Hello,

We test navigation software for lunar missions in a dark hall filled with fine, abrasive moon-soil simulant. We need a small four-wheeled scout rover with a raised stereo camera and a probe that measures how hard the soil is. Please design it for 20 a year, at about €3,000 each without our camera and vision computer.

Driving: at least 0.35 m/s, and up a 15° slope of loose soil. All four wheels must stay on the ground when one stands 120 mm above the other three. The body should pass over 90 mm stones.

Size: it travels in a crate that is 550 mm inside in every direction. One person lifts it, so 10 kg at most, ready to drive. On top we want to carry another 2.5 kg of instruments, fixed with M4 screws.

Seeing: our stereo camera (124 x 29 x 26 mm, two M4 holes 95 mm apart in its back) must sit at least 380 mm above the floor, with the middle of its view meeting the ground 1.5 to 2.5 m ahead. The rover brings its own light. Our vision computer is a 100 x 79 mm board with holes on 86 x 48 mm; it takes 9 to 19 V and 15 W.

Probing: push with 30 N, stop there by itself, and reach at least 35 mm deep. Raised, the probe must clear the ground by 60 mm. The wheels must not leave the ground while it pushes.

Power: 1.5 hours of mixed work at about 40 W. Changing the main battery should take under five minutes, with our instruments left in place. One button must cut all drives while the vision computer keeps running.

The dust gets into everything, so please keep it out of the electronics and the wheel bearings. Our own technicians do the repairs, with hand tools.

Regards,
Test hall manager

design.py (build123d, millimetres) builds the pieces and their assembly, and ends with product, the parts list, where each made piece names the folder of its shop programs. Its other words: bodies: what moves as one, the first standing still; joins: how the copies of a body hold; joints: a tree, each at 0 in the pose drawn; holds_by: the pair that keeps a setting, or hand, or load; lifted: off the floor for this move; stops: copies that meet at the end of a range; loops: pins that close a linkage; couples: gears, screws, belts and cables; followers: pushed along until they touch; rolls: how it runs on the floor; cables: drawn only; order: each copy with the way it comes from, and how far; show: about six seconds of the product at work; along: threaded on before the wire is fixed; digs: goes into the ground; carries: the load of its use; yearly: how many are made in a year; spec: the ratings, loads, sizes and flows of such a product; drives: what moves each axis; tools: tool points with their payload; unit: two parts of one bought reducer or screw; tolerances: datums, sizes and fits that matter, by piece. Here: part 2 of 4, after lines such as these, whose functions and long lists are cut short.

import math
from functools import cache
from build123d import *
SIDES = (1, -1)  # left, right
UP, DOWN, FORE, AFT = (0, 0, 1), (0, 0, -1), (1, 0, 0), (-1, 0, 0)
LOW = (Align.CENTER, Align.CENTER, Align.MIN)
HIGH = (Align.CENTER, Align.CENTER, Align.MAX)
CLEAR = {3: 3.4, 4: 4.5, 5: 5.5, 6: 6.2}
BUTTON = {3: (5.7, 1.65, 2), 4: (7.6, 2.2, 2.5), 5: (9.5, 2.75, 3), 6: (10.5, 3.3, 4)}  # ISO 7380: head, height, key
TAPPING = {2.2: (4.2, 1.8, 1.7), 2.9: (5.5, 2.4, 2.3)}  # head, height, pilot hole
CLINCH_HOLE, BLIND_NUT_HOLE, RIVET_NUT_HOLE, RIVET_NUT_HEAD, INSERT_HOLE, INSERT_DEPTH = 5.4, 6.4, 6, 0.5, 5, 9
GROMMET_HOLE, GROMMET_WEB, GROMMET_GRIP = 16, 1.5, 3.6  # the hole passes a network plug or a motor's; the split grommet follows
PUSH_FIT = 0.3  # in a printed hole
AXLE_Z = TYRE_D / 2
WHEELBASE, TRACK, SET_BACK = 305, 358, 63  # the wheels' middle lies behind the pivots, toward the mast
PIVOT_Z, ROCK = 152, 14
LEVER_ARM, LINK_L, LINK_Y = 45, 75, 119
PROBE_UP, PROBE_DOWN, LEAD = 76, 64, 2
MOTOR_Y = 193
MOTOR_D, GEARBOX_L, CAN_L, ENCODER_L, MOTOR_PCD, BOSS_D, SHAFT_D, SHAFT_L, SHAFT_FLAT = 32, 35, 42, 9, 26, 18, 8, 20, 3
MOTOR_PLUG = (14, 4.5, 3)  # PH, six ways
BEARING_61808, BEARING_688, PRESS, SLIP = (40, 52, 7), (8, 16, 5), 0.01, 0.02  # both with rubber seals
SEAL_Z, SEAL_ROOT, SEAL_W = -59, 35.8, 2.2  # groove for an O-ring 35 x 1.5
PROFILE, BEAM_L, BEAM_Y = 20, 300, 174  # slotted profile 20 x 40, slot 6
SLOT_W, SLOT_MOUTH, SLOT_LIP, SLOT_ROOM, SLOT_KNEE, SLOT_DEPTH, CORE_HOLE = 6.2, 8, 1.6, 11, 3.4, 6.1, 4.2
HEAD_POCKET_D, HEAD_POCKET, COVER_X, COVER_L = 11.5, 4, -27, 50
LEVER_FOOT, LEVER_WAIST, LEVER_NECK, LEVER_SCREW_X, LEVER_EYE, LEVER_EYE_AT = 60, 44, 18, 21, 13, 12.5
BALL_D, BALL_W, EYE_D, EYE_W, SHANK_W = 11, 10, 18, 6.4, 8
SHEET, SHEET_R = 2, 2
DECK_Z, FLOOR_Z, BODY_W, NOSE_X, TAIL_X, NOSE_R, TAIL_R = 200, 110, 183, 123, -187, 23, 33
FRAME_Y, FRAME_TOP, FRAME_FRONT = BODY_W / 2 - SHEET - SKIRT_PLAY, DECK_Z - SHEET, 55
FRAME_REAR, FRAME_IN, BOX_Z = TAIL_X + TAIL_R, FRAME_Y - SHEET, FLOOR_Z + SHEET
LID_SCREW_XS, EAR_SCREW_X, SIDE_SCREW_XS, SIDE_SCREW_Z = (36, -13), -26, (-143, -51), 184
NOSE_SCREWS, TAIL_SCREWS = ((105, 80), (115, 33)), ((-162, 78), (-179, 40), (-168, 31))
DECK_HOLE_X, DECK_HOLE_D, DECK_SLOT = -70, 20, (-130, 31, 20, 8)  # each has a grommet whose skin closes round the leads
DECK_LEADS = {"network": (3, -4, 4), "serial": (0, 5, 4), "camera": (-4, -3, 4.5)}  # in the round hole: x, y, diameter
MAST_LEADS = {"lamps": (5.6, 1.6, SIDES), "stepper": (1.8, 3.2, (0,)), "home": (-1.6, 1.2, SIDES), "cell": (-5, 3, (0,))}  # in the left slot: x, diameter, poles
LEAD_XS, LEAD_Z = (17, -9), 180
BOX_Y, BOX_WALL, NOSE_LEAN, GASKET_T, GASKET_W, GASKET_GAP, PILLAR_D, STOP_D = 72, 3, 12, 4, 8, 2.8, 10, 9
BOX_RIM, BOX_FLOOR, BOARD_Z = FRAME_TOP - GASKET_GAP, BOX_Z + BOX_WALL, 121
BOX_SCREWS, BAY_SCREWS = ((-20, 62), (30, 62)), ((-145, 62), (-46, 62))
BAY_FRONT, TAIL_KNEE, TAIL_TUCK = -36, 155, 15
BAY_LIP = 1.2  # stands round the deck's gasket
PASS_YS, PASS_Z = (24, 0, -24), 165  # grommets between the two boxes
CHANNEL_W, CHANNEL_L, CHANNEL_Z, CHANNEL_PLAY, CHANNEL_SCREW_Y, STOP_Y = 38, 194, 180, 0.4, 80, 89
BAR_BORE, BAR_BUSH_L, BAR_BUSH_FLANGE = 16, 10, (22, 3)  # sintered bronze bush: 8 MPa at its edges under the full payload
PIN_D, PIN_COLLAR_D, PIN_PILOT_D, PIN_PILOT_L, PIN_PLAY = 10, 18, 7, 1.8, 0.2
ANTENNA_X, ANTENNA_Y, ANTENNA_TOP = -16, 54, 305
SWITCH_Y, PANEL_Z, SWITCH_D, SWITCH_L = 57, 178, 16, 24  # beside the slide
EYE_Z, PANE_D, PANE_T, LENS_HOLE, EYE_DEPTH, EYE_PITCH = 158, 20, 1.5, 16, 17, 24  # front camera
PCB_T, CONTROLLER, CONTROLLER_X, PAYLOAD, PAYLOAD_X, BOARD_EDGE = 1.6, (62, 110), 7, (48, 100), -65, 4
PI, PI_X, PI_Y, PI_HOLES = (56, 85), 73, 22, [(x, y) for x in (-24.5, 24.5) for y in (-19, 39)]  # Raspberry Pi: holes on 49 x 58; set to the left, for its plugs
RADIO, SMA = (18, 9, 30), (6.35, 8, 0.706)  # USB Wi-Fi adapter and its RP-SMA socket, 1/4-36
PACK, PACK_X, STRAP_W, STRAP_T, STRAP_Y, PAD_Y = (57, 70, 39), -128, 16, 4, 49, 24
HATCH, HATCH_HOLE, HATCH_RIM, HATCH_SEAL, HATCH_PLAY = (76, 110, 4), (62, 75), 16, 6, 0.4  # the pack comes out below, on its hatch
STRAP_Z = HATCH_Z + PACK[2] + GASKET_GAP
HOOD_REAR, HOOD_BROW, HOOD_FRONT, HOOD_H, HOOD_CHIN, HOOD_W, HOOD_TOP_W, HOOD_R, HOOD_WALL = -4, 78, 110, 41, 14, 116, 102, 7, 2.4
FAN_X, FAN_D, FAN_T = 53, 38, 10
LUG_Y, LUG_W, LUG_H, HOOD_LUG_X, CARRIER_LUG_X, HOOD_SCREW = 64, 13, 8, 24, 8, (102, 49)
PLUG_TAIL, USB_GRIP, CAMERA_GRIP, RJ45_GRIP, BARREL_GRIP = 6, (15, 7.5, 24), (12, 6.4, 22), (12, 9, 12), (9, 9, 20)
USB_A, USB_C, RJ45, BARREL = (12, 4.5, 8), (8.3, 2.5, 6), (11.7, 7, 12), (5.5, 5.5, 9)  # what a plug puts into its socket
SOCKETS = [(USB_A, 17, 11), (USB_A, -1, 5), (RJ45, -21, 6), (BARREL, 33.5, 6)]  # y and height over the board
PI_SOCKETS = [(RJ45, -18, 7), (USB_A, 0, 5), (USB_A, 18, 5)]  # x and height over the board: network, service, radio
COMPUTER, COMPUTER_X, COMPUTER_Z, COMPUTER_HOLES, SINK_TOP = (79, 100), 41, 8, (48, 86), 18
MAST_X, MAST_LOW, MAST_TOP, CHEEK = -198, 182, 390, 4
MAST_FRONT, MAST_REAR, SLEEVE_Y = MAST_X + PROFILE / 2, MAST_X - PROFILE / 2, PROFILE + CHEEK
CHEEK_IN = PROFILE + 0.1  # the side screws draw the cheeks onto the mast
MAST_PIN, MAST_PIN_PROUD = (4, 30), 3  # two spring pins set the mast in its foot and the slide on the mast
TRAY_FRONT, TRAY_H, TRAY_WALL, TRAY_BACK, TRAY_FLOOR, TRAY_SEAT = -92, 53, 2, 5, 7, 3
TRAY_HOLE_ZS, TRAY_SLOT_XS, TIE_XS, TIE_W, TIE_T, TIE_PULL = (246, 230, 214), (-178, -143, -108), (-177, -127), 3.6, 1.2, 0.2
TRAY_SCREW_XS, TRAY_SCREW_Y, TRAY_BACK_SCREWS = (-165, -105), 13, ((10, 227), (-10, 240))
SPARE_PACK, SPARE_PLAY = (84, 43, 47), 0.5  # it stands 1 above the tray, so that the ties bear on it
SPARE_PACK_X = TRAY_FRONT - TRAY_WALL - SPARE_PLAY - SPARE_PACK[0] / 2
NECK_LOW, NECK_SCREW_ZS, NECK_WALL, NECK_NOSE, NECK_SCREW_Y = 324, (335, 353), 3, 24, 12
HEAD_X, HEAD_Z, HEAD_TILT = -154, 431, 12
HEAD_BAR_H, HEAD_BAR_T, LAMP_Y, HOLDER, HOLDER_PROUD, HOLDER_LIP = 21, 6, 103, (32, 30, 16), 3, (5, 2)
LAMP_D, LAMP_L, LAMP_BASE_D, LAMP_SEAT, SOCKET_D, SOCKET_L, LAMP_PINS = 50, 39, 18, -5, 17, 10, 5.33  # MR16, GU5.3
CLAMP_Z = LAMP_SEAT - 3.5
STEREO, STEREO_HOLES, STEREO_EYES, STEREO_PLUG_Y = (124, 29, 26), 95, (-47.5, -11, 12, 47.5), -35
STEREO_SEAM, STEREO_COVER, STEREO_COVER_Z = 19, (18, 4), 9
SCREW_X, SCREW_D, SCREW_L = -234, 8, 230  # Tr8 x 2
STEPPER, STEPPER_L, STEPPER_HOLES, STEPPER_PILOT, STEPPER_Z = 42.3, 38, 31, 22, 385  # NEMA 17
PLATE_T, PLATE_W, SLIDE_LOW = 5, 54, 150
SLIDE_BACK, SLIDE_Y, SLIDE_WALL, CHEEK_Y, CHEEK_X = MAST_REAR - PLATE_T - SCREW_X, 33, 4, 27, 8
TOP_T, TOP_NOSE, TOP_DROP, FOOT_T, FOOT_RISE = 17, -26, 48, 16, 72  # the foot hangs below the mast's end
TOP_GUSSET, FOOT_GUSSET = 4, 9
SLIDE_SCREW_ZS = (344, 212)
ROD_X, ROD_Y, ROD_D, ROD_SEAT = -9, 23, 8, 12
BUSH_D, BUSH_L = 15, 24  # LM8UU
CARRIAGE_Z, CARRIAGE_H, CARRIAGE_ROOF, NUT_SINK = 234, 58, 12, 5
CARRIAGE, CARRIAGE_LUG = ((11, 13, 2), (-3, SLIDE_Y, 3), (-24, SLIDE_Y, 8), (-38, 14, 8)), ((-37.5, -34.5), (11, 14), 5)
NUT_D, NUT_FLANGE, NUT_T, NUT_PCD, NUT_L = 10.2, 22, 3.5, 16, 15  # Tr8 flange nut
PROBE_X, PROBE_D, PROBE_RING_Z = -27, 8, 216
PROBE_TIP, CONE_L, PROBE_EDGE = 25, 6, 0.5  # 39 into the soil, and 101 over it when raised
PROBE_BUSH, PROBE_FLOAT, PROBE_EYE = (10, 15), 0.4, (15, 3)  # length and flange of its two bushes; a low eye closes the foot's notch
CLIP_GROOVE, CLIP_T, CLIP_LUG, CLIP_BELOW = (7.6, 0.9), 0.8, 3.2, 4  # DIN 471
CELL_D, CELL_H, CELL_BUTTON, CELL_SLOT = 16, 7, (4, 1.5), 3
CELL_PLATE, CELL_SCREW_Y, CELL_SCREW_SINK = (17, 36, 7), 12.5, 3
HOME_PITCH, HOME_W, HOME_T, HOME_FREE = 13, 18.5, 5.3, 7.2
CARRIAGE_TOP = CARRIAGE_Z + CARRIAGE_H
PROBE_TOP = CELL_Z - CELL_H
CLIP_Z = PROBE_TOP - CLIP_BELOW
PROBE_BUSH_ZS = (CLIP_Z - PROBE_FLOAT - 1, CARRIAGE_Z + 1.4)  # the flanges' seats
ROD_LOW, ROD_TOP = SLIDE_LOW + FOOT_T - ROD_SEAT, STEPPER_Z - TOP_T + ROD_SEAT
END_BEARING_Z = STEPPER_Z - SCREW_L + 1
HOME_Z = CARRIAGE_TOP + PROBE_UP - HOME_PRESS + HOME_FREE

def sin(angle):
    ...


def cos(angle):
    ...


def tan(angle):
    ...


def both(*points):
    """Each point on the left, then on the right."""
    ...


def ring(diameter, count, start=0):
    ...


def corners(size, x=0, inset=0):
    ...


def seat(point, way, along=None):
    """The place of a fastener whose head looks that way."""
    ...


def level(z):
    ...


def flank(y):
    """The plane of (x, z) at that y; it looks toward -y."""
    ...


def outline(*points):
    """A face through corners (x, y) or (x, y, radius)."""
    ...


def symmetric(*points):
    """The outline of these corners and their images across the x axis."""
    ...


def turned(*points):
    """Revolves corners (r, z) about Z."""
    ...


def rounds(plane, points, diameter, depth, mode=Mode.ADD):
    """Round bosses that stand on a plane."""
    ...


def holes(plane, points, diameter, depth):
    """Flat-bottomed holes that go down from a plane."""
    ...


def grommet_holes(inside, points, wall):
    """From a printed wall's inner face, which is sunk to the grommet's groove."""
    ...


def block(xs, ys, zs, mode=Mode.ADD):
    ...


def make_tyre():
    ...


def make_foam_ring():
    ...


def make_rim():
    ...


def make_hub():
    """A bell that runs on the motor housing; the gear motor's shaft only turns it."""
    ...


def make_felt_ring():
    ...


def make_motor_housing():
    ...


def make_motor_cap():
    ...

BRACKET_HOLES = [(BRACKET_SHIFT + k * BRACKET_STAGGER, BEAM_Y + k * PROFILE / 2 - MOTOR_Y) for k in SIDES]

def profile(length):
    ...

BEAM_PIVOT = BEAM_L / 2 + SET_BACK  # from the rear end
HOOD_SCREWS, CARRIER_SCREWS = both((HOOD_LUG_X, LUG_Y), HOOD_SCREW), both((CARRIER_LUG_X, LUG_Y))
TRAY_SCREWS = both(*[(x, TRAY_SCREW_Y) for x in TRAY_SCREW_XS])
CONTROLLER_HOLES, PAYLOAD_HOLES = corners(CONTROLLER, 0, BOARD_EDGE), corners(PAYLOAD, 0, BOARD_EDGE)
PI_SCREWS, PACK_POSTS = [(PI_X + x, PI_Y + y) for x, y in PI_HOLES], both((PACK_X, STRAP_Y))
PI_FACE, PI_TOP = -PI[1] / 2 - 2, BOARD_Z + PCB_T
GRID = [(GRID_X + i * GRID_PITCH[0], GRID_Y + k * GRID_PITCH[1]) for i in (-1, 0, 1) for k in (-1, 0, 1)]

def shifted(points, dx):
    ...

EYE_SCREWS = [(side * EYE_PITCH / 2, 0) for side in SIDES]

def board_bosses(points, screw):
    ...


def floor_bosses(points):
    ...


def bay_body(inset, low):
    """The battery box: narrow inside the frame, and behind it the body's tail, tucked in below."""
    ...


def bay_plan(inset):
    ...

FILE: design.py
def make_battery_box():
    tail, button = both(*TAIL_SCREWS), [(SWITCH_Y, PANEL_Z)]
    with BuildPart() as bay:
        add(bay_body(0, BOX_Z))
        add(bay_body(BOX_WALL, BOX_FLOOR), mode=Mode.SUBTRACT)
        with BuildSketch(level(BOX_Z), mode=Mode.PRIVATE) as pillars:
            for x, y in tail:
                with Locations((x - 12, y)):
                    SlotCenterToCenter(24, PILLAR_D)
        add(extrude(pillars.sketch, FRAME_TOP - BOX_Z, mode=Mode.PRIVATE) & bay_body(1, BOX_Z + 1))
        extrude(level(BOX_RIM) * bay_plan(BAY_LIP), GASKET_GAP, mode=Mode.SUBTRACT)  # the gasket's rebate
        rounds(level(BOX_RIM), tail, STOP_D, GASKET_GAP)
        holes(level(FRAME_TOP), tail, INSERT_HOLE, INSERT_DEPTH)
        floor_bosses(both(*BAY_SCREWS))
        board_bosses(shifted(PAYLOAD_HOLES, PAYLOAD_X), 2.9)
        for way in SIDES:  # two posts carry the strap above and the hatch below
            block((PACK_X - STRAP_W / 2, PACK_X + STRAP_W / 2), (way * (STRAP_Y - 6), way * (STRAP_Y + 6)), (BOX_FLOOR, STRAP_Z))
            block((PACK_X - BOX_WALL / 2, PACK_X + BOX_WALL / 2), (way * STRAP_Y, way * (BOX_Y - 1)), (BOX_FLOOR, STRAP_Z))
        holes(level(STRAP_Z), PACK_POSTS, INSERT_HOLE, INSERT_DEPTH)
        holes(level(BOX_Z + INSERT_DEPTH), PACK_POSTS, INSERT_HOLE, INSERT_DEPTH)
        with BuildSketch(level(BOX_Z)):
            with Locations((PACK_X, 0)):
                RectangleRounded(*HATCH_HOLE, 2)
        extrude(amount=BOX_WALL, mode=Mode.SUBTRACT)
        grommet_holes(Plane((BAY_FRONT - BOX_WALL, 0, PASS_Z), (0, 1, 0), AFT), [(y, 0) for y in PASS_YS], BOX_WALL)
        rounds(Plane.YZ.offset(TAIL_X), button, SWITCH_D + 7, BOX_WALL)  # flat seats for the button's flange and its nut
        rounds(Plane.YZ.offset(TAIL_X + BOX_WALL), button, SWITCH_D + 6.5, BOX_WALL, Mode.SUBTRACT)
        rounds(Plane.YZ.offset(TAIL_X), button, SWITCH_D + 0.4, BOX_WALL, Mode.SUBTRACT)
    return bay.part


def make_deck_gasket():
    with BuildPart() as gasket:
        with BuildSketch():
            add(bay_plan(BAY_LIP))
            add(bay_plan(BAY_LIP + GASKET_W), mode=Mode.SUBTRACT)
            with Locations(*both(*TAIL_SCREWS), *GRID):  # clear of stops and nuts
                Circle((STOP_D + 0.6) / 2, mode=Mode.SUBTRACT)
        extrude(amount=GASKET_T)
    return gasket.part


def make_battery_hatch():
    """From the face that the pack lies on; its rim holds the pack and leads the hatch into the floor."""
    screws = both((0, STRAP_Y))
    with BuildPart() as hatch:
        with BuildSketch():
            RectangleRounded(*HATCH[:2], 5)
        extrude(amount=-HATCH[2])
        with BuildSketch():
            RectangleRounded(*[size - 2 * PUSH_FIT for size in HATCH_HOLE], 2)
        extrude(amount=HATCH_RIM)
        chamfer(hatch.edges().group_by(Axis.Z)[-1], 0.8)
        with BuildSketch():
            Rectangle(*[size + 2 * HATCH_PLAY for size in PACK[:2]])
        extrude(amount=HATCH_RIM, mode=Mode.SUBTRACT)
        rounds(Plane.XY, screws, STOP_D, GASKET_GAP)  # these stop the hatch at the gasket's squeeze
        holes(level(GASKET_GAP), screws, CLEAR[4], GASKET_GAP + HATCH[2])
    return hatch.part


def make_hatch_gasket():
    with BuildPart() as gasket:
        with BuildSketch():
            RectangleRounded(*[size + 2 * HATCH_SEAL for size in HATCH_HOLE], 5)
            RectangleRounded(*HATCH_HOLE, 2, mode=Mode.SUBTRACT)
        extrude(amount=GASKET_T)
    return gasket.part


def make_pack_strap():
    with BuildPart() as strap:
        extrude(symmetric((STRAP_W / 2, STRAP_Y + 6, 3), (-STRAP_W / 2, STRAP_Y + 6, 3)), STRAP_T)
        holes(level(STRAP_T), both((0, STRAP_Y)), CLEAR[4], STRAP_T)
    return strap.part


def make_pack_pad():
    with BuildPart() as pad:
        Box(STRAP_W, STRAP_W, GASKET_T, align=LOW)
    return pad.part


def board(size, points):
    extrude(symmetric((size[0] / 2, size[1] / 2, 2), (-size[0] / 2, size[1] / 2, 2)), PCB_T)
    holes(level(PCB_T), points, 3.2, PCB_T)


def make_controller_board():
    with BuildPart() as pcb:
        board(CONTROLLER, CONTROLLER_HOLES)
    return pcb.part


def make_payload_board():
    with BuildPart() as pcb:
        board(PAYLOAD, PAYLOAD_HOLES)
    return pcb.part


def hood_body(inset):
    lean = (HOOD_W - HOOD_TOP_W) / 2 / HOOD_H
    top, foot = HOOD_H - inset, HOOD_W / 2 - inset
    with BuildPart() as body:
        extrude(flank(0) * outline((HOOD_REAR, 0), (HOOD_FRONT - inset, 0), (HOOD_FRONT - inset, HOOD_CHIN - inset / 2), (HOOD_BROW - inset / 3, top), (HOOD_REAR, top)),
                HOOD_W, both=True)
        extrude(Plane.YZ * outline((-foot, 0), (foot, 0), (foot - lean * top, top), (lean * top - foot, top)), HOOD_FRONT + 1, both=True, mode=Mode.INTERSECT)
        fillet([e for e in body.edges() if abs(e.center().Y) > 1 and e.center().Z > 1 and e.center().X > HOOD_REAR + 1], HOOD_R - inset)
    return body.part


def lugs(x, inner):
    for side in SIDES:
        block((x - LUG_W / 2, x + LUG_W / 2), (side * inner, side * (LUG_Y + 6)), (0, LUG_H))


def make_hood():
    """From the lid's top."""
    outside = hood_body(0)
    with BuildPart() as hood:
        add(outside)
        add(hood_body(HOOD_WALL), mode=Mode.SUBTRACT)
        with BuildSketch(mode=Mode.PRIVATE) as corner:
            with Locations(*both((HOOD_SCREW[0] + 4, HOOD_SCREW[1] + 4))):
                RectangleRounded(20, 20, 5)
        add(extrude(corner.sketch, HOOD_H, mode=Mode.PRIVATE) & hood_body(1))
        lugs(HOOD_LUG_X, HOOD_W / 2 - 2)
        holes(level(HOOD_H), [(FAN_X, 0)], FAN_D, HOOD_WALL + 1)
        holes(level(HOOD_H), both(HOOD_SCREW), 8.4, HOOD_H - LUG_H)
        holes(level(LUG_H), HOOD_SCREWS, CLEAR[4], LUG_H)
        block((CARRIER_LUG_X - LUG_W / 2 - 0.4, CARRIER_LUG_X + LUG_W / 2 + 0.4), (-HOOD_W, HOOD_W), (0, LUG_H + 0.4), Mode.SUBTRACT)
    return hood.part


def make_computer_carrier():
    """From the lid's top."""
    posts = corners(COMPUTER_HOLES, COMPUTER_X + 2)
    with BuildPart() as carrier:
        with BuildSketch():
            with Locations((COMPUTER_X, 0)):
                RectangleRounded(*COMPUTER, 4)
                RectangleRounded(COMPUTER[0] - 30, COMPUTER[1] - 30, 6, mode=Mode.SUBTRACT)
        extrude(amount=3)
        lugs(CARRIER_LUG_X, COMPUTER[1] / 2 - 6)
        rounds(level(3), posts, 7, COMPUTER_Z - 3)
        holes(level(COMPUTER_Z), posts, TAPPING[2.9][2], COMPUTER_Z - 1)
        holes(level(LUG_H), CARRIER_SCREWS, CLEAR[4], LUG_H)
    return carrier.part


# ---------------------------------------------------------------- mast and head

HEAD_PLANE = Plane((HEAD_X, 0, HEAD_Z), (0, 1, 0), (cos(HEAD_TILT), 0, -sin(HEAD_TILT)))
NECK_SCREWS = [(side * NECK_SCREW_Y, 0) for side in SIDES]
STEREO_SCREWS = [(side * STEREO_HOLES / 2, 0) for side in SIDES]
SLIDE_PINS = [(0, z) for z in SLIDE_SCREW_ZS]


def make_mast():
    with BuildPart() as mast:
        profile(MAST_TOP - MAST_LOW)
        holes(flank(-PROFILE / 2), [(0, z - MAST_LOW) for z in SLIDE_SCREW_ZS], MAST_PIN[0], PROFILE)
    return mast.part


def make_mast_foot():
    """A tray for the second pack, with two cheeks that take the mast."""
    top, floor, inner = DECK_Z + TRAY_H, DECK_Z + TRAY_FLOOR, SLEEVE_Y - TRAY_WALL
    with BuildPart() as foot:
        extrude(level(DECK_Z) * symmetric((TRAY_FRONT, SLEEVE_Y, 2), (MAST_REAR + 0.5, SLEEVE_Y, 1)), TRAY_H)
        block((MAST_REAR, MAST_FRONT), (-CHEEK_IN, CHEEK_IN), (DECK_Z, top), Mode.SUBTRACT)
        block((MAST_FRONT + TRAY_BACK, TRAY_FRONT - TRAY_WALL), (-inner, inner), (floor, top), Mode.SUBTRACT)
        for side in SIDES:  # these keep the pack off the screws' heads
            block((MAST_FRONT, SPARE_PACK_X - SPARE_PACK[0] / 2 - SPARE_PLAY), (side * (inner - 4), side * inner), (floor, top))
        holes(flank(-SLEEVE_Y), [(MAST_X, z) for z in TRAY_HOLE_ZS], CLEAR[5], 2 * SLEEVE_Y)
        holes(Plane.YZ.offset(MAST_FRONT + TRAY_BACK), TRAY_BACK_SCREWS, CLEAR[5], TRAY_BACK)
        holes(Plane.YZ.offset(MAST_FRONT + TRAY_BACK), SLIDE_PINS[1:], MAST_PIN[0] + PUSH_FIT, TRAY_BACK)
        holes(Plane.YZ.offset(TRAY_FRONT), TRAY_BACK_SCREWS, 11, TRAY_WALL)  # for the driver, then for the pack's plugs
        holes(level(floor), TRAY_SCREWS, CLEAR[4], TRAY_FLOOR)
        holes(level(floor), TRAY_SCREWS, 8.4, TRAY_FLOOR - TRAY_SEAT)
        with BuildSketch(flank(0)):
            with Locations(*[(x + dx, floor + 2.4) for x in TRAY_SLOT_XS for dx in (-2, 2)]):
                Rectangle(2, 4)
            with Locations(*[(x, DECK_Z) for x in TIE_XS]):
                Rectangle(TIE_W + 1.4, 2 * TIE_T + 0.8)
        extrude(amount=SLEEVE_Y, both=True, mode=Mode.SUBTRACT)
    return foot.part


def make_neck():
    nose = HEAD_PLANE.offset(-HEAD_BAR_T)
    chin, brow = [nose.from_local_coords((0, way * NECK_NOSE / 2, 0)) for way in (-1, 1)]
    front = MAST_FRONT + NECK_WALL
    with BuildPart() as neck:
        side = outline((MAST_REAR, NECK_LOW), (front, NECK_LOW), (front, chin.Z + (chin.X - front) * tan(HEAD_TILT), 8), (chin.X, chin.Z), (brow.X, brow.Z),
                       (MAST_REAR, brow.Z, 18))
        extrude(flank(0) * side, SLEEVE_Y, both=True)
        block((MAST_REAR, MAST_FRONT), (-CHEEK_IN, CHEEK_IN), (NECK_LOW, MAST_TOP), Mode.SUBTRACT)
        holes(flank(-SLEEVE_Y), [(MAST_X, z) for z in NECK_SCREW_ZS], CLEAR[5], 2 * SLEEVE_Y)
        holes(nose, NECK_SCREWS, INSERT_HOLE, INSERT_DEPTH + 1)
    return neck.part


def make_head_bar():
    """x across the rover, z the way it looks, from the face that the camera lies on."""
    lamps = [(side * LAMP_Y, 0) for side in SIDES]
    with BuildPart() as bar:
        Box(2 * LAMP_Y, HEAD_BAR_H, HEAD_BAR_T, align=HIGH)
        with BuildSketch(level(HOLDER_PROUD)):
            with Locations(*lamps):
                RectangleRounded(*HOLDER[:2], 3)
        extrude(amount=-HOLDER[2])
        with BuildSketch(level(HOLDER_PROUD - HOLDER[2])) as lips:  # along each holder's lower rear edge
            with Locations(*lamps):
                RectangleRounded(*HOLDER[:2], 3)
            with Locations((0, HOLDER_LIP[0])):
                Rectangle(4 * LAMP_Y, HOLDER[1], mode=Mode.SUBTRACT)
        extrude(lips.sketch, -HOLDER_LIP[1])
        holes(level(HOLDER_PROUD), lamps, SOCKET_D + PUSH_FIT, HOLDER[2])
        holes(level(HOLDER_PROUD), lamps, LAMP_BASE_D + 5, HOLDER_PROUD - LAMP_SEAT)
        holes(Plane.XY, STEREO_SCREWS + NECK_SCREWS, CLEAR[4], HEAD_BAR_T)
        holes(Plane.XY, NECK_SCREWS, 8.4, 2.6)
        for side in SIDES:
            holes(Plane((side * (LAMP_Y + HOLDER[0] / 2), 0, CLAMP_Z), z_dir=(side, 0, 0)), [(0, 0)], 4, HOLDER[0] / 2)
    return bar.part


# ---------------------------------------------------------------- probe slide

RODS = both((ROD_X, ROD_Y))
SLIDE_SCREWS = [(side * PROFILE / 2, z) for z in SLIDE_SCREW_ZS for side in SIDES]
STEPPER_SCREWS = corners((STEPPER_HOLES, STEPPER_HOLES))
NUT_SCREWS, CELL_SCREWS = ring(NUT_PCD, 4, 45), both((PROBE_X, CELL_SCREW_Y))
HOME_SCREWS = [(side * HOME_PITCH / 2, HOME_Z) for side in SIDES]


def make_slide_plate():
    """Lying flat: x across the rover, y its height."""
    with BuildPart() as plate:
        with BuildSketch():
            with Locations((0, (SLIDE_LOW + STEPPER_Z) / 2)):
                RectangleRounded(PLATE_W, STEPPER_Z - SLIDE_LOW, 2)
        extrude(amount=PLATE_T)
        holes(level(PLATE_T), SLIDE_SCREWS, CLEAR[5], PLATE_T)
        holes(level(PLATE_T), SLIDE_PINS, MAST_PIN[0] + 0.2, PLATE_T)
    return plate.part


def slide_bracket(base, way, thick, reach, nose, gusset):
    """A shelf from base, with a back wall and two cheeks that run on the same way."""
    shelf, end = base + way * thick, base + way * reach
    extrude(level(base) * symmetric((SLIDE_BACK, SLIDE_Y), (-18, SLIDE_Y, 3), (nose, 16, 3)), way * thick)
    block((SLIDE_BACK - SLIDE_WALL, SLIDE_BACK), (-SLIDE_Y, SLIDE_Y), (shelf, end))
    cheek = outline((SLIDE_BACK, shelf), (CHEEK_X - gusset, shelf), (CHEEK_X, shelf + way * gusset, 6), (CHEEK_X + 3, end, 5), (SLIDE_BACK, end))
    for y in (SLIDE_Y, -CHEEK_Y):
        extrude(flank(y) * cheek, SLIDE_Y - CHEEK_Y)
    holes(Plane((0, 0, shelf), (1, 0, 0), (0, 0, way)), RODS, ROD_D + PUSH_FIT, ROD_SEAT)
    holes(Plane.YZ.offset(SLIDE_BACK), [p for p in SLIDE_SCREWS if min(shelf, end) < p[1] < max(shelf, end)], CLEAR[5], SLIDE_WALL)


def make_stepper_bracket():
    under = STEPPER_Z - TOP_T
    with BuildPart() as bracket:
        slide_bracket(STEPPER_Z, -1, TOP_T, TOP_DROP, TOP_NOSE, TOP_GUSSET)
        with BuildSketch(Plane.YZ.offset(SLIDE_BACK)):  # the pin sets it sideways, and the rods set its height
            with Locations(SLIDE_PINS[0]):
                SlotCenterToCenter(2, MAST_PIN[0] + PUSH_FIT, rotation=90)
        extrude(amount=-SLIDE_WALL, mode=Mode.SUBTRACT)
        holes(level(STEPPER_Z), [(0, 0)], STEPPER_PILOT + PUSH_FIT, TOP_T)
        holes(level(STEPPER_Z), STEPPER_SCREWS, CLEAR[3], TOP_T)
        holes(level(STEPPER_Z - 6), STEPPER_SCREWS, 6.4, TOP_DROP)
        block((TOP_NOSE, TOP_NOSE + HOME_T), (-HOME_W / 2 - 0.5, HOME_W / 2 + 0.5), (under, STEPPER_Z), Mode.SUBTRACT)  # for the home switch
        holes(Plane.YZ.offset(TOP_NOSE + HOME_T + 8.5), HOME_SCREWS, TAPPING[2.9][2], 8.5)
    return bracket.part


def make_slide_foot():
    top = SLIDE_LOW + FOOT_T
    with BuildPart() as foot:
        slide_bracket(SLIDE_LOW, 1, FOOT_T, FOOT_RISE, PROBE_X - 2, FOOT_GUSSET)
        holes(Plane.YZ.offset(SLIDE_BACK), SLIDE_PINS[1:], MAST_PIN[0] + PUSH_FIT, SLIDE_WALL)
        block((PROBE_X - 2, PROBE_X + 8), (-12, 12), (top, CARRIAGE_Z - PROBE_DOWN))  # the carriage's lower stop
        rounds(level(SLIDE_LOW), [(PROBE_X, 0)], *PROBE_EYE)  # catches a probe that is pushed aside by more than 0.5
        holes(level(CARRIAGE_Z), [(PROBE_X, 0)], PROBE_D + 1, CARRIAGE_Z)
        holes(level(top), [(0, 0)], BEARING_688[1] + PUSH_FIT, top - END_BEARING_Z)  # the bearing is bonded in line with the screw
        holes(level(top), [(0, 0)], BEARING_688[1] - 2.5, FOOT_T)
    return foot.part


def make_carriage():
    """From its underside. The probe slides in two bushes, so that the load cell over it takes no side load."""
    top, probe = level(CARRIAGE_H), [(PROBE_X, 0)]
    upper, lower = [z - CARRIAGE_Z for z in PROBE_BUSH_ZS]
    with BuildPart() as carriage:
        extrude(symmetric(*CARRIAGE), CARRIAGE_H)
        block(*CARRIAGE_LUG[:2], (CARRIAGE_H, CARRIAGE_H + CARRIAGE_LUG[2]))
        holes(top, RODS, BUSH_D - 3, CARRIAGE_H)  # the bushes are bonded in line with the rods, against this step
        holes(top, RODS, BUSH_D + PUSH_FIT, BUSH_L + 1)
        holes(level(BUSH_L + 1), RODS, BUSH_D + PUSH_FIT, BUSH_L + 1)
        holes(top, [(0, 0)], NUT_D + PUSH_FIT, CARRIAGE_ROOF)
        holes(top, NUT_SCREWS, CLEAR[3], CARRIAGE_ROOF)
        holes(top, probe, PROBE_D + 2 + PUSH_FIT, CARRIAGE_H)  # these bushes are bonded in line with the probe
        holes(top, probe, CELL_D + 2 * PUSH_FIT, CARRIAGE_H - upper)
        holes(level(lower), probe, PROBE_BUSH[1] + 2 * PUSH_FIT, lower)
        holes(top, CELL_SCREWS, TAPPING[2.9][2], CELL_PLATE[2] + 10)
        with BuildSketch(top):
            with Locations(*probe):
                SlotOverall(CELL_PLATE[1] + 2 * PUSH_FIT, CELL_PLATE[0] + 2 * PUSH_FIT, rotation=90)
        extrude(amount=CELL_PLATE[2], both=True, mode=Mode.SUBTRACT)
        with BuildSketch() as bay:  # for the nut's flange above, and the driver to its screws below
            with Locations((NUT_FLANGE / 2, 0)):
                SlotCenterToCenter(NUT_FLANGE, NUT_FLANGE + 1)
        extrude(bay.sketch, CARRIAGE_H - CARRIAGE_ROOF, mode=Mode.SUBTRACT)
        extrude(top * bay.sketch, -NUT_SINK, mode=Mode.SUBTRACT)
        block((CARRIAGE[-1][0], PROBE_X), (-CELL_SLOT / 2, CELL_SLOT / 2), (PROBE_TOP - CARRIAGE_Z, CARRIAGE_H), Mode.SUBTRACT)  # the load cell's lead is laid in from above
    return carriage.part


def make_cell_plate():
    with BuildPart() as plate:
        with BuildSketch():
            SlotOverall(CELL_PLATE[1], CELL_PLATE[0], rotation=90)
        extrude(amount=CELL_PLATE[2])
        holes(level(CELL_PLATE[2]), both((0, CELL_SCREW_Y)), CLEAR[3], CELL_PLATE[2])
        holes(level(CELL_PLATE[2]), both((0, CELL_SCREW_Y)), TAPPING[2.9][0] + 1, CELL_SCREW_SINK)
    return plate.part


def make_guide_rod():
    with BuildPart() as rod:
        Cylinder(ROD_D / 2, ROD_TOP - ROD_LOW, align=LOW)
        chamfer(rod.edges().filter_by(GeomType.CIRCLE), 0.6)
    return rod.part


PROBE_L = PROBE_TOP - PROBE_TIP
PROBE_GROOVES = [(top - PROBE_TIP - CLIP_GROOVE[1], top - PROBE_TIP) for top in (CLIP_Z + CLIP_T, PROBE_RING_Z)]  # for the circlip, and the ring that shows below the carriage


def make_probe():
    """One rod, from its tip, a 60 degree cone. It hangs on a circlip, and the soil lifts it against the load cell."""
    r = PROBE_D / 2
    with BuildPart() as probe:
        turned((0, 0), (r - CONE_L * tan(30), 0), (r, CONE_L), (r, PROBE_L - PROBE_EDGE), (r - PROBE_EDGE, PROBE_L), (0, PROBE_L))
        with Locations(*[(0, 0, low) for low, _ in PROBE_GROOVES]):
            add(make_sleeve(CLIP_GROOVE[0], 2 * PROBE_D, CLIP_GROOVE[1]), mode=Mode.SUBTRACT)
    return probe.part


# ---------------------------------------------------------------- bought parts


def hexagon(z, flats, depth, mode=Mode.ADD):
    with BuildSketch(level(z)) as section:
        RegularPolygon(flats / 2, 6, major_radius=False)
    extrude(section.sketch, depth, mode=mode)


def shank(d, length):
    return (0, -length), (0.39 * d, -length), (d / 2, 0.12 * d - length), (d / 2, 0)


@cache
def make_button_screw(d, length):
    head, high, key = BUTTON[d]
    with BuildPart() as screw:
        turned(*shank(d, length), (head / 2, 0), (head / 2, 0.15 * high), (0.42 * head, 0.6 * high), (0.25 * head, high), (0, high))
        hexagon(high, key, -0.6 * high, Mode.SUBTRACT)
    return screw.part


def make_set_screw(d, length):
    with BuildPart() as screw:
        turned(*shank(d, length), (0, 0))
        hexagon(0, d / 2, -d / 2, Mode.SUBTRACT)
    return screw.part


@cache
def make_tapping_screw(d, length):
    head, high, _ = TAPPING[d]
    with BuildPart() as screw:
        turned((0, -length), (0.1 * d, -length), (d / 2, 0.8 * d - length), (d / 2, 0), (head / 2, 0), (head / 2, high, 0.45 * high), (0, high))
        with PolarLocations(0, 2, angular_range=180):
            with Locations((0, 0, high)):
                Box(0.55 * head, 0.14 * head, high, mode=Mode.SUBTRACT)
    return screw.part


@cache
def make_sleeve(inside, outside, height):
    with BuildPart() as sleeve:
        Cylinder(outside / 2, height, align=LOW)
        Hole(inside / 2)
    return sleeve.part


def make_ring(inside, outside, width):
    with BuildPart() as race:
        add(make_sleeve(inside, outside, width))
        chamfer(race.edges().filter_by(GeomType.CIRCLE), 0.3)
    return race.part


def make_inner_ring(size):
    return make_ring(size[0], size[0] + 0.32 * (size[1] - size[0]), size[2])


def make_outer_ring(size):
    return make_ring(size[0] + 0.32 * (size[1] - size[0]) + 0.1, size[1], size[2])


@cache
def make_nut(d, flats, high, collar=0):
    with BuildPart() as nut:
        hexagon(0, flats, high)
        if collar:
            Cylinder(0.46 * flats, collar, align=LOW)
        Hole(d / 2)
    return nut.part


@cache
def make_clinch_nut():
    with BuildPart() as nut:
        turned((2, -0.9), (CLINCH_HOLE / 2, -0.9), (CLINCH_HOLE / 2, 0), (3.95, 0), (3.95, 2), (2, 2))
    return nut.part


@cache
def make_blind_nut():
    """A clinch nut with a closed end."""
    with BuildPart() as nut:
        turned((2, -1.4), (BLIND_NUT_HOLE / 2, -1.4), (BLIND_NUT_HOLE / 2, 0), (4, 0), (4, 9.8, 1), (0, 9.8), (0, 8), (2, 8))
    return nut.part


@cache
def make_rivet_nut():
    """As set, with its collar behind the sheet; the head seats on z = 0."""
    r = RIVET_NUT_HOLE / 2
    with BuildPart() as nut:
        turned((2.35, RIVET_NUT_HEAD), (3.45, RIVET_NUT_HEAD), (3.45, 0), (r, 0), (r, -SHEET), (4, -SHEET), (4, -3.2, 0.5), (r, -3.2), (r, -7.7), (2, -7.7), (2, -3.2), (2.35, -3.2))
    return nut.part


@cache
def make_spring_pin(d, length):
    with BuildPart() as pin:
        turned((0.3 * d, 0), (0.4 * d, 0), (d / 2, -0.2 * d), (d / 2, 0.2 * d - length), (0.4 * d, -length), (0.3 * d, -length))
        block((-0.06 * d, 0.06 * d), (-d, 0), (-length, 0), Mode.SUBTRACT)
    return pin.part


def make_circlip():
    inner = CLIP_GROOVE[0] / 2
    with BuildPart() as clip:
        with BuildSketch():
            with Locations((0, 0.3)):
                Circle(inner + 1.2)
            with Locations((0, -inner - CLIP_LUG / 4)):
                RectangleRounded(6.6, CLIP_LUG + 1, 1)
            Circle(inner, mode=Mode.SUBTRACT)
            Rectangle(1.8, 2 * PROBE_D, align=(Align.CENTER, Align.MAX), mode=Mode.SUBTRACT)
        extrude(amount=CLIP_T)
        holes(level(CLIP_T), [(side * 2.1, -5.4) for side in SIDES], 1.2, CLIP_T)
    return clip.part


@cache
def make_insert(d, length):
    with BuildPart() as insert:
        Cylinder((d + 1) / 2, length, align=HIGH)
        Hole(d / 2)
    return insert.part


@cache
def make_slot_nut():
    """For slot 6, with a sprung ball that keeps it where it is put; its shoulders lie on z = 0 and the slot runs along x."""
    with BuildPart() as nut:
        extrude(Plane.YZ.offset(2) * outline((-5, 0), (-5, -2.1), (-4, -3.1), (4, -3.1), (5, -2.1), (5, 0)), 6, both=True)
        block((-4, 8), (-2.9, 2.9), (0, 1.3))
        with Locations((5.5, 0, SLOT_LIP - SLOT_DEPTH + 1.5)):
            Sphere(1.5)
        Hole(2.5)
    return nut.part


@cache
def make_grommet(panel, bore_d, flange, hole=GROMMET_HOLE):
    """Split on one side, so that it goes round a lead with its plugs on; fitted, the split is shut."""
    r, root, rim = bore_d / 2, hole / 2, hole / 2 + flange
    with BuildPart() as grommet:
        turned((r, flange, 0.4), (rim, flange, 0.4 * flange), (rim, 0, 0.4 * flange), (root, 0), (root, -panel), (rim, -panel, 0.4 * flange),
               (rim, -panel - flange, 0.4 * flange), (r, -panel - flange, 0.4))
    return grommet.part


def pierce(leads):
    """Holes (x, y, diameter) in a grommet's skin."""
    for x, y, d in leads:
        holes(Plane.XY.offset(1), [(x, y)], d, 2)

def make_round_grommet():
    with BuildPart() as grommet:
        add(make_grommet(SHEET, DECK_HOLE_D - 3, 1.5, DECK_HOLE_D))
        Cylinder(DECK_HOLE_D / 2 - 1, 1)
        pierce(DECK_LEADS.values())
    return grommet.part


def slot_x(name, pole=0):
    x, d, _ = MAST_LEADS[name]
    return x + pole * (d / 2 + 0.2)


def make_oval_grommet(leads):
    with BuildPart() as grommet:
        for z, grow in ((0, 3), (-SHEET, 0), (-2 * SHEET, 3)):
            with BuildSketch(level(z)):
                SlotOverall(DECK_SLOT[2] + grow, DECK_SLOT[3] + grow)
                SlotOverall(DECK_SLOT[2] - 3, DECK_SLOT[3] - 3, mode=Mode.SUBTRACT)
            extrude(amount=SHEET)
        with BuildSketch():
            SlotOverall(DECK_SLOT[2] - 2, DECK_SLOT[3] - 2)
        extrude(amount=0.5, both=True)
        pierce(leads)
    return grommet.part


@cache
def make_flanged_bush(inside, length, flange, play=0.0):
    r, seat_r = (inside + play) / 2, inside / 2 + 1
    with BuildPart() as bush:
        turned((r, 1), (flange / 2, 1), (flange / 2, 0), (seat_r, 0), (seat_r, 1.8 - length), (seat_r - 0.45, 1 - length), (r, 1 - length))
    return bush.part


def make_bar_bush():
    """Its flange seats on z = 0."""
    flange, thick = BAR_BUSH_FLANGE
    with BuildPart() as bush:
        turned((PIN_D / 2, thick), (flange / 2, thick), (flange / 2, 0), (BAR_BORE / 2, 0), (BAR_BORE / 2, thick - BAR_BUSH_L), (PIN_D / 2, thick - BAR_BUSH_L))
        rims = bush.edges().filter_by(GeomType.CIRCLE).group_by(Axis.Z)
        chamfer(rims[0] + rims[-1], 0.4)
    return bush.part


def make_slot_cover():
    """Keeps a lead in a slot that runs along x; the profile's face lies on z = 0."""
    neck = SLOT_W / 2
    half = [(neck + 0.7, -0.2), (neck, -0.9), (neck, -SLOT_LIP), (neck + 0.4, -SLOT_LIP), (neck - 0.1, -2.8), (neck - 0.7, -2.8), (neck - 0.7, -1)]
    with BuildPart() as cover:
        extrude(Plane.YZ * outline(*half, *[(-a, b) for a, b in reversed(half)]), COVER_L / 2, both=True)
    return cover.part


def make_o_ring():
    with BuildPart() as seal:
        Torus(SEAL_ROOT / 2 + 0.6, 0.75)
    return seal.part


def make_bumper():
    with BuildPart() as bumper:
        Cone(3.35, 4, 2, align=HIGH)
    return bumper.part


def make_gearbox():
    with BuildPart() as gearbox:
        turned((0, -GEARBOX_L), (MOTOR_D / 2, -GEARBOX_L), (MOTOR_D / 2, -0.4), (MOTOR_D / 2 - 0.4, 0), (BOSS_D / 2 - 0.03, 0), (BOSS_D / 2 - 0.03, 2), (0, 2))
        holes(level(2), [(0, 0)], SHAFT_D + 0.2, 9)
        holes(Plane.XY, ring(MOTOR_PCD, 4, 45), 3, 6)
    return gearbox.part


MOTOR_END = -GEARBOX_L - CAN_L - ENCODER_L


def make_motor_can():
    r, end = MOTOR_D / 2 - 0.5, -GEARBOX_L - CAN_L
    with BuildPart() as can:
        turned((0, -GEARBOX_L), (r, -GEARBOX_L), (r, end, 1), (r - 1.5, end), (r - 1.5, MOTOR_END), (0, MOTOR_END))
        with Locations((0, 0, MOTOR_END)):
            Box(*MOTOR_PLUG, align=HIGH)
    return can.part


def make_motor_shaft():
    with BuildPart() as shaft:
        turned((0, -6.8), (SHAFT_D / 2 - 0.01, -6.8), (SHAFT_D / 2 - 0.01, SHAFT_L - 0.4), (SHAFT_D / 2 - 0.4, SHAFT_L), (0, SHAFT_L))
        block((SHAFT_FLAT, SHAFT_D), (-SHAFT_D, SHAFT_D), (5, SHAFT_L), Mode.SUBTRACT)
    return shaft.part


def make_link():
    """A moulded double rod end along x: one eye's bore along y, the other's along z."""
    with BuildPart() as link:
        Cylinder(EYE_D / 2, EYE_W, rotation=(90, 0, 0))
        with Locations((LINK_L, 0, 0)):
            Cylinder(EYE_D / 2, EYE_W)
        with BuildSketch(Plane.YZ.offset(BALL_D / 2)):
            Rectangle(3, SHANK_W)
            Rectangle(SHANK_W, 3)
        extrude(amount=LINK_L - BALL_D)
        with Locations((0, 0, 0), (LINK_L, 0, 0)):
            Sphere(BALL_D / 2 + 0.05, mode=Mode.SUBTRACT)
        Cylinder(BALL_D / 2 - 0.6, EYE_D, rotation=(90, 0, 0), mode=Mode.SUBTRACT)
        with Locations((LINK_L, 0, 0)):
            Cylinder(BALL_D / 2 - 0.6, EYE_D, mode=Mode.SUBTRACT)
    return link.part


def make_link_ball():
    with BuildPart() as ball:
        Sphere(BALL_D / 2)
        Cylinder(BALL_D, BALL_W - 2, mode=Mode.INTERSECT)
        Cylinder(3.75, BALL_W)
        Hole(2.52)
    return ball.part


def make_pack(size):
    with BuildPart() as pack:
        Box(*size, align=LOW)
        fillet(pack.edges().filter_by(Axis.Y if size[1] > size[0] else Axis.X), 3)
        if size == SPARE_PACK:
            y, z = TRAY_BACK_SCREWS[0]
            tongue(Plane((size[0] / 2, y, z - DECK_Z - TRAY_FLOOR), z_dir=FORE), BARREL, Mode.SUBTRACT)
    return pack.part


def pi_socket(k):
    _, x, z = PI_SOCKETS[k]
    return Plane((x, PI_FACE, PCB_T + z), FORE, (0, -1, 0))


def make_raspberry_pi():
    with BuildPart() as pi:
        extrude(symmetric((PI[0] / 2, PI[1] / 2, 3), (-PI[0] / 2, PI[1] / 2, 3)), PCB_T)
        holes(level(PCB_T), PI_HOLES, 2.7, PCB_T)
        for k, (size, x, _) in enumerate(PI_SOCKETS):
            half, deep, high = (8, 21, 13.5) if size == RJ45 else (7, 17.5, 16)
            block((x - half, x + half), (PI_FACE, PI_FACE + deep), (PCB_T, PCB_T + high))
            tongue(pi_socket(k), size, Mode.SUBTRACT)
        for xs, ys, high in (((-27, -22), (-15.5, 35.5), 8.5), ((-8, 8), (5, 21), 8), ((6, 27), (-5, -1), 5.5)):
            block(xs, ys, (PCB_T, PCB_T + high))  # header, heat sink, camera socket
    return pi.part


def make_radio():
    """From the face of its USB socket."""
    with BuildPart() as radio:
        with BuildSketch():
            RectangleRounded(*RADIO[:2], 2)
        extrude(amount=RADIO[2])
        rounds(level(RADIO[2]), [(0, 0)], *SMA[:2])
        tongue(Plane.XY, USB_A)
    return radio.part


def make_antenna_plug():
    """An angled plug, from the end of the socket's thread; its lead leaves toward +y."""
    with BuildPart() as plug:
        hexagon(-5, 8, 7)
        holes(Plane.XY, [(0, 0)], SMA[0], 5)
        block((-3, 3), (-3, 3), (2, 8))
        rounds(flank(3), [(0, 5)], 3.5, -7)
    return plug.part


def make_pack_connector():
    """XT60: the pack's socket on the rover's plug, along z."""
    with BuildPart() as pair:
        extrude(symmetric((8, 1.5), (5.5, 4), (-8, 4)), 16, both=True)
        with BuildSketch():
            Rectangle(18, 10)
            Rectangle(14, 6, mode=Mode.SUBTRACT)
        extrude(amount=0.2, both=True, mode=Mode.SUBTRACT)
    return pair.part


def make_front_camera():
    with BuildPart() as camera:
        Box(30, 25, PCB_T, align=HIGH)
        holes(Plane.XY, EYE_SCREWS, 2.4, PCB_T)
        turned((0, 0), (8, 0), (8, 6), (6, 6), (6, 10), (7, 10), (7, EYE_DEPTH - PANE_T - 1), (0, EYE_DEPTH - PANE_T - 1))
    return camera.part


def make_antenna():
    top = ANTENNA_TOP - DECK_Z
    with BuildPart() as antenna:
        turned((0, -12), (2.5, -12), (2.5, -8), (6, -8), (6, 0), (10, 0), (10, 4, 1), (6, 5), (6, 22), (5.2, 23), (5.2, 40), (4.6, 41), (4.2, top, 3), (0, top))
    return antenna.part


def make_service_socket():
    """Sealed USB socket with its blue cap on."""
    with BuildPart() as socket:
        turned((0, -14), (4.5, -14), (4.5, -8), (6, -8), (6, 0), (10, 0), (10, 3), (9, 3), (9, 9, 2.5), (3, 9), (3, 8), (0, 8))
        block((0, 10), (-1.5, 1.5), (6.5, 9), Mode.SUBTRACT)  # the cap's slot
    return socket.part


def make_power_button():
    """A flange, a threaded barrel and two tags."""
    d, flange, depth = SWITCH_D, SWITCH_D + 2, SWITCH_L
    with BuildPart() as part:
        turned((0, -depth), (d / 2 - 1, -depth), (d / 2 - 1, -10), (d / 2, -10), (d / 2, 0), (flange / 2, 0), (flange / 2 - 0.5, 1.6), (d / 2 - 2, 1.6), (d / 2 - 2, 0.8), (0, 0.8))
        with Locations((3, 0, -depth), (-3, 0, -depth)):
            Box(0.6, 2.8, 5, align=HIGH)
    return part.part


def make_computer():
    """From the board's underside; its sockets look aft."""
    rear, fan = -COMPUTER[0] / 2, FAN_X - COMPUTER_X
    with BuildPart() as computer:
        extrude(symmetric((-rear, COMPUTER[1] / 2, 3), (rear, COMPUTER[1] / 2, 3)), PCB_T)
        holes(level(PCB_T), corners(COMPUTER_HOLES, 2), 3.2, PCB_T)
        for size, y, z in SOCKETS:
            block((rear - 1, rear + 14), (y - size[0] / 2 - 1.5, y + size[0] / 2 + 1.5), (PCB_T, PCB_T + (11 if size == BARREL else 15)))
            tongue(Plane((rear - 1, y, PCB_T + z), (0, 1, 0), AFT), size, Mode.SUBTRACT)
        block((fan - 22, fan + 23), (-35, 35), (PCB_T, 9))
        with Locations((fan, 0, 9)):
            with GridLocations(0, 4, 1, 15):
                Box(FAN_D, 1.6, SINK_TOP - 9, align=LOW)
    return computer.part


def make_computer_fan():
    with BuildPart() as fan:
        with BuildSketch():
            RectangleRounded(FAN_D + 2, FAN_D + 2, 3)
        extrude(amount=FAN_T)
        holes(level(FAN_T), [(0, 0)], FAN_D - 2, FAN_T - 1)
        Cylinder(FAN_D / 4, FAN_T - 0.5, align=LOW)
        with Locations((0, 0, FAN_T / 2 + 0.5)):
            with PolarLocations(FAN_D / 3, 7):
                Box(FAN_D / 4.5, 8, 0.8, rotation=(35, 0, 0))
    return fan.part


def tongue(plane, size, mode=Mode.ADD):
    """A plug's end, or its socket, under a plane; the network plug has a latch."""
    grip = 2 * PRESS * (mode == Mode.ADD)
    with BuildSketch(plane) as section:
        if size == BARREL:
            Circle((size[0] + grip) / 2)
        else:
            RectangleRounded(size[0] + grip, size[1] + grip, 0.5)
    extrude(section.sketch, -size[2], mode=mode)
    if size == RJ45:
        barb = Plane(plane.origin, plane.y_dir, plane.x_dir) * outline((size[1] / 2, -3), (size[1] / 2 + 0.4, -3), (size[1] / 2, -7))
        extrude(barb, 1.5, both=True, mode=mode)


def make_plug(size, width, height, length):
    """A moulded plug, from the face of its socket."""
    with BuildPart() as plug:
        with BuildSketch():
            RectangleRounded(width, height, height / 3)
        extrude(amount=length)
        with Locations((0, 0, length)):
            Cone(height / 2 - 0.2, 2.4, PLUG_TAIL, align=LOW)
        tongue(Plane.XY, size)
    return plug.part


def make_cable_tie(tail):
    """Drawn tight round the tray and its pack."""
    top = TRAY_FLOOR + SPARE_PACK[2] + TIE_T - TIE_PULL
    with BuildPart() as tie:
        with BuildSketch(Plane.YZ):
            with Locations((0, (top + 0.4) / 2)):
                RectangleRounded(2 * (SLEEVE_Y + TIE_T), top - 0.4, TIE_T + 0.05)
                Rectangle(2 * SLEEVE_Y, top - 0.4 - 2 * TIE_T, mode=Mode.SUBTRACT)
        extrude(amount=TIE_W / 2, both=True)
        block((-3, 3), (-3, 3), (top, top + 4))
        block((-TIE_W / 2, TIE_W / 2), (-TIE_T / 2, TIE_T / 2), (top + 4, top + 4 + tail))
    return tie.part


CAMERA_SOCKET = Plane((STEREO_PLUG_Y, -STEREO[1] / 2, 8), FORE, (0, -1, 0))


def make_stereo_camera():
    width, height, depth = STEREO
    with BuildPart() as camera:
        with BuildSketch():
            SlotOverall(width, height)
        extrude(amount=depth)
        fillet(camera.edges().group_by(Axis.Z)[0], 3)
        fillet(camera.edges().group_by(Axis.Z)[-1], 2)
        with BuildSketch(level(depth)):
            SlotOverall(width - 6, height - 6)
        extrude(amount=-2, mode=Mode.SUBTRACT)
        holes(Plane((0, 0, 0), (1, 0, 0), DOWN), STEREO_SCREWS, 4, 5)
        holes(Plane((0, -height / 2, depth / 2), z_dir=(0, -1, 0)), [(0, 0)], 6.35, 7)  # 1/4-20
        tongue(CAMERA_SOCKET, USB_C, Mode.SUBTRACT)
        with BuildSketch(level(STEREO_SEAM)):  # seam between case and bezel
            SlotOverall(width + 2, height + 2)
            SlotOverall(width - 0.8, height - 0.8, mode=Mode.SUBTRACT)
        extrude(amount=0.4, mode=Mode.SUBTRACT)
        with BuildSketch(flank(height / 2)):  # sunk cover in the top
            with Locations((0, STEREO_COVER_Z)):
                RectangleRounded(*STEREO_COVER, 1)
        extrude(amount=0.6, mode=Mode.SUBTRACT)
    return camera.part


def make_stereo_glass():
    with BuildPart() as glass:
        with BuildSketch():
            SlotOverall(STEREO[0] - 6, STEREO[1] - 6)
        extrude(amount=1.8)
        holes(level(1.8), [(x, 0) for x in STEREO_EYES], 10, 0.6)
        holes(level(1.8), [(x, 0) for x in STEREO_EYES], 4.5, 1.2)
    return glass.part


def make_lamp():
    r, base = LAMP_D / 2, LAMP_BASE_D / 2
    with BuildPart() as lamp:
        with BuildSketch(Plane.XZ):
            with BuildLine():
                bowl = RadiusArc((base + 1, 9), (r - 1.5, LAMP_L - 2.5), -31)
                Polyline(bowl @ 0, (base, 9), (base, 0), (0, 0), (0, LAMP_L - 2), (r - 2, LAMP_L - 2), (r - 2, LAMP_L), (r, LAMP_L), (r, LAMP_L - 2.5), bowl @ 1)
            make_face()
        revolve(axis=Axis.Z)
        rounds(Plane.XY, [(side * LAMP_PINS / 2, 0) for side in SIDES], 1.5, -7)
    return lamp.part


def make_lamp_lens():
    with BuildPart() as lens:
        Cylinder(LAMP_D / 2 - 2, 2, align=LOW)
    return lens.part


def make_lamp_socket():
    with BuildPart() as socket:
        Cylinder(SOCKET_D / 2, SOCKET_L, align=HIGH)
        holes(Plane.XY, [(side * LAMP_PINS / 2, 0) for side in SIDES], 1.5, 8)
    return socket.part


def stepper_slice(z, height, corner, mode=Mode.ADD):
    with BuildSketch(level(z)) as plan:
        Rectangle(STEPPER, STEPPER)
        chamfer(plan.vertices(), corner)
    extrude(plan.sketch, -height, mode=mode)


def make_stepper_caps():
    """The flange lies on z = 0 and the screw points to +z."""
    with BuildPart() as caps:
        stepper_slice(0, 11, 3)  # the caps' corners reach 3 over the stator
        stepper_slice(12 - STEPPER_L, 12, 3)
        stepper_slice(-8, STEPPER_L - 17, 7, Mode.SUBTRACT)
        Cylinder(STEPPER_PILOT / 2, 2, align=LOW)
        Cylinder(9, STEPPER_L - 1, align=HIGH)
        holes(level(2), [(0, 0)], SCREW_D + 0.2, 9)
        holes(Plane.XY, STEPPER_SCREWS, 3, 4.8)
        holes(level(1.5 - STEPPER_L), STEPPER_SCREWS, 5.6, 1.5)
        holes(level(2 - STEPPER_L), [(0, 0)], 8, 2)
        block((-8, 8), (-STEPPER / 2, -STEPPER / 2 - 4), (2 - STEPPER_L, 8 - STEPPER_L))  # plug of the four leads
    return caps.part


def make_stepper_stator():
    with BuildPart() as stator:
        stepper_slice(-8, STEPPER_L - 17, 7)
        Hole(9)
    return stator.part


def make_lead_screw():
    with BuildPart() as screw:
        turned((0, -6.8), (SCREW_D / 2, -6.8), (SCREW_D / 2, SCREW_L - 0.8), (SCREW_D / 2 - 0.8, SCREW_L), (0, SCREW_L))
    return screw.part


def make_lead_nut():
    """The flange's seat lies on z = 0."""
    r = SCREW_D / 2 + 0.05
    with BuildPart() as nut:
        turned((r, NUT_T + 1.5), (NUT_D / 2, NUT_T + 1.5), (NUT_D / 2, NUT_T), (NUT_FLANGE / 2, NUT_T), (NUT_FLANGE / 2, 0), (NUT_D / 2, 0),
               (NUT_D / 2, NUT_T + 1.5 - NUT_L), (r, NUT_T + 1.5 - NUT_L))
        holes(level(NUT_T), NUT_SCREWS, 3, NUT_T)
    return nut.part


def make_linear_bush():
    with BuildPart() as bush:
        Cylinder(BUSH_D / 2, BUSH_L, align=LOW)
        chamfer(bush.edges().filter_by(GeomType.CIRCLE), 0.3)
        Hole(ROD_D / 2 + 0.02)
    return bush.part


def make_load_cell():
    """From its back, with the button below."""
    with BuildPart() as cell:
        Cylinder(CELL_D / 2, CELL_H - CELL_BUTTON[1], align=HIGH)
        Cylinder(CELL_BUTTON[0] / 2, CELL_H, align=HIGH)
    return cell.part


def make_home_switch():
    """A broad side lies on z = 0; the plunger points to +y."""
    with BuildPart() as case:
        with BuildSketch():
            SlotOverall(HOME_W, HOME_W - HOME_PITCH)
        extrude(amount=HOME_T)
        block((-6.65, 6.65), (-1.8, 4.7), (0, HOME_T))
        holes(level(HOME_T), [(side * HOME_PITCH / 2, 0) for side in SIDES], 3.3, HOME_T)
        holes(Plane((0, 4.7, HOME_T / 2), z_dir=(0, 1, 0)), [(0, 0)], 1.8, 3.6)
        with Locations(*[(x, -3.65, HOME_T / 2) for x in (-4, 0, 4)]):
            Box(0.5, 3.5, 1.2)
    return case.part


def make_home_plunger():
    with BuildPart() as plunger:
        rounds(Plane((0, HOME_FREE, HOME_T / 2), z_dir=(0, 1, 0)), [(0, 0)], 1.7, -3.8)
    return plunger.part


def make_wire_connector():
    with BuildPart() as housing:
        Box(13, 6, 14)
        with Locations((0, 3, 0)):
            Box(5, 2, 8)
    return housing.part


# ---------------------------------------------------------------- where the copies stand

WHEELS = ("front left", "rear left", "front right", "rear right")
WHEEL_AT = [(way * WHEELBASE / 2 - SET_BACK, side) for side in SIDES for way in SIDES]
DRIVES = [Plane((x, side * MOTOR_Y, AXLE_Z), (-side, 0, 0), (0, side, 0)).location for x, side in WHEEL_AT]
HANDS = (1, -1, -1, 1)
PIVOTS = [Plane((0, 0, PIVOT_Z), (-side, 0, 0), (0, side, 0)).location for side in SIDES]
BALL_Z = PIVOT_Z + LEVER_ARM
SLIDE, HEAD, BAR = Pos(SCREW_X, 0, 0), HEAD_PLANE.location, Pos(LINK_L, 0, CHANNEL_Z + SHEET)
STEPPER_PLACE = SLIDE * Pos(0, 0, STEPPER_Z) * Rot(180, 0, 0)
HOME = SLIDE * Plane((TOP_NOSE + HOME_T, 0, HOME_Z), (0, 1, 0), AFT).location
FLIP = Rot(180, 0, 0)
PLUG_X, PLUG_Z = COMPUTER_X - COMPUTER[0] / 2 - 1, DECK_Z + COMPUTER_Z + PCB_T


def on_top(points, z, way=UP):
    return [seat((x, y, z), way) for x, y in points]


def on_sides(points, y, way=1, along=None):
    """Places (x, z) on the left, then on the right; way 1 looks outward."""
    return [seat((x, side * y, z), (0, side * way, 0), along) for side in SIDES for x, z in points]


def in_each(frames, places):
    return [frame * place for frame in frames for place in places]


def in_drives(z, points=((0, 0),), way=UP):
    return in_each(DRIVES, on_top(points, z, way))


def under_brackets(y, points=BRACKET_HOLES):
    return [drive * seat((hand * x, y, z), (0, -1, 0), FORE) for drive, hand in zip(DRIVES, HANDS) for x, z in points]


def on_face(points, x, way, along=None):
    return [seat((x, y, z), way, along) for y, z in points]


LEVER_SCREWS = [(way * LEVER_SCREW_X, PIVOT_Z) for way in SIDES]
MAST_SIDE_SCREWS = [(MAST_X, z) for z in (TRAY_HOLE_ZS[0], *NECK_SCREW_ZS)]
SIDE_SCREWS = [(x, SIDE_SCREW_Z) for x in SIDE_SCREW_XS]
LEAD_HOLES, PASS_HOLES = [(x, LEAD_Z) for x in LEAD_XS], [(y, PASS_Z) for y in PASS_YS]
LAMPS = [HEAD * Pos(side * LAMP_Y, 0, LAMP_SEAT) for side in SIDES]
BUTTON_PLACE, PI_PLACE = seat((TAIL_X, SWITCH_Y, PANEL_Z), AFT, UP), Pos(PI_X, PI_Y, BOARD_Z)
PI_PLUGS = [PI_PLACE * pi_socket(k).location for k in range(3)]
ANTENNA_PLUG, PACK_CONNECTOR = PI_PLUGS[2] * Pos(0, 0, RADIO[2] + SMA[1]), seat((PACK_X - 19, 0, STRAP_Z + 21), (0, 1, 0), UP)
BEAMS = [Plane((-BEAM_PIVOT, side * BEAM_Y, PIVOT_Z), (0, side, 0), FORE).location for side in SIDES]
MAST_PINS = [seat((MAST_FRONT + proud, *point), FORE) for point, proud in zip(SLIDE_PINS, (0, MAST_PIN_PROUD))]
PLUGS = on_face([(y, PLUG_Z + z) for _, y, z in SOCKETS], PLUG_X, AFT, (0, 1, 0))
PACK_PLUG, CAMERA_PLUG = seat((SPARE_PACK_X + SPARE_PACK[0] / 2, *TRAY_BACK_SCREWS[0]), FORE, UP), HEAD * CAMERA_SOCKET.location
CONNECTORS = [Pos(MAST_FRONT + 9, 0, 297) * Rot(0, 0, -90), SLIDE * Pos(-52, 22, CARRIAGE_TOP - 22) * Rot(0, 0, 90)]

if __name__ == "__main__":
    m4x8, m4x10, m4x12, m5x8, m5x10 = [make_button_screw(*size) for size in ((4, 8), (4, 10), (4, 12), (5, 8), (5, 10))]
    slot_nut, clinch_nut, insert, board_screw = make_slot_nut(), make_clinch_nut(), make_insert(4, 8), make_tapping_screw(2.9, 8)
    tyre, foam, rim, hub, felt, housing, cap = make_tyre(), make_foam_ring(), make_rim(), make_hub(), make_felt_ring(), make_motor_housing(), make_motor_cap()
    gearbox, can, shaft, o_ring, set_screw = make_gearbox(), make_motor_can(), make_motor_shaft(), make_o_ring(), make_set_screw(4, 8)
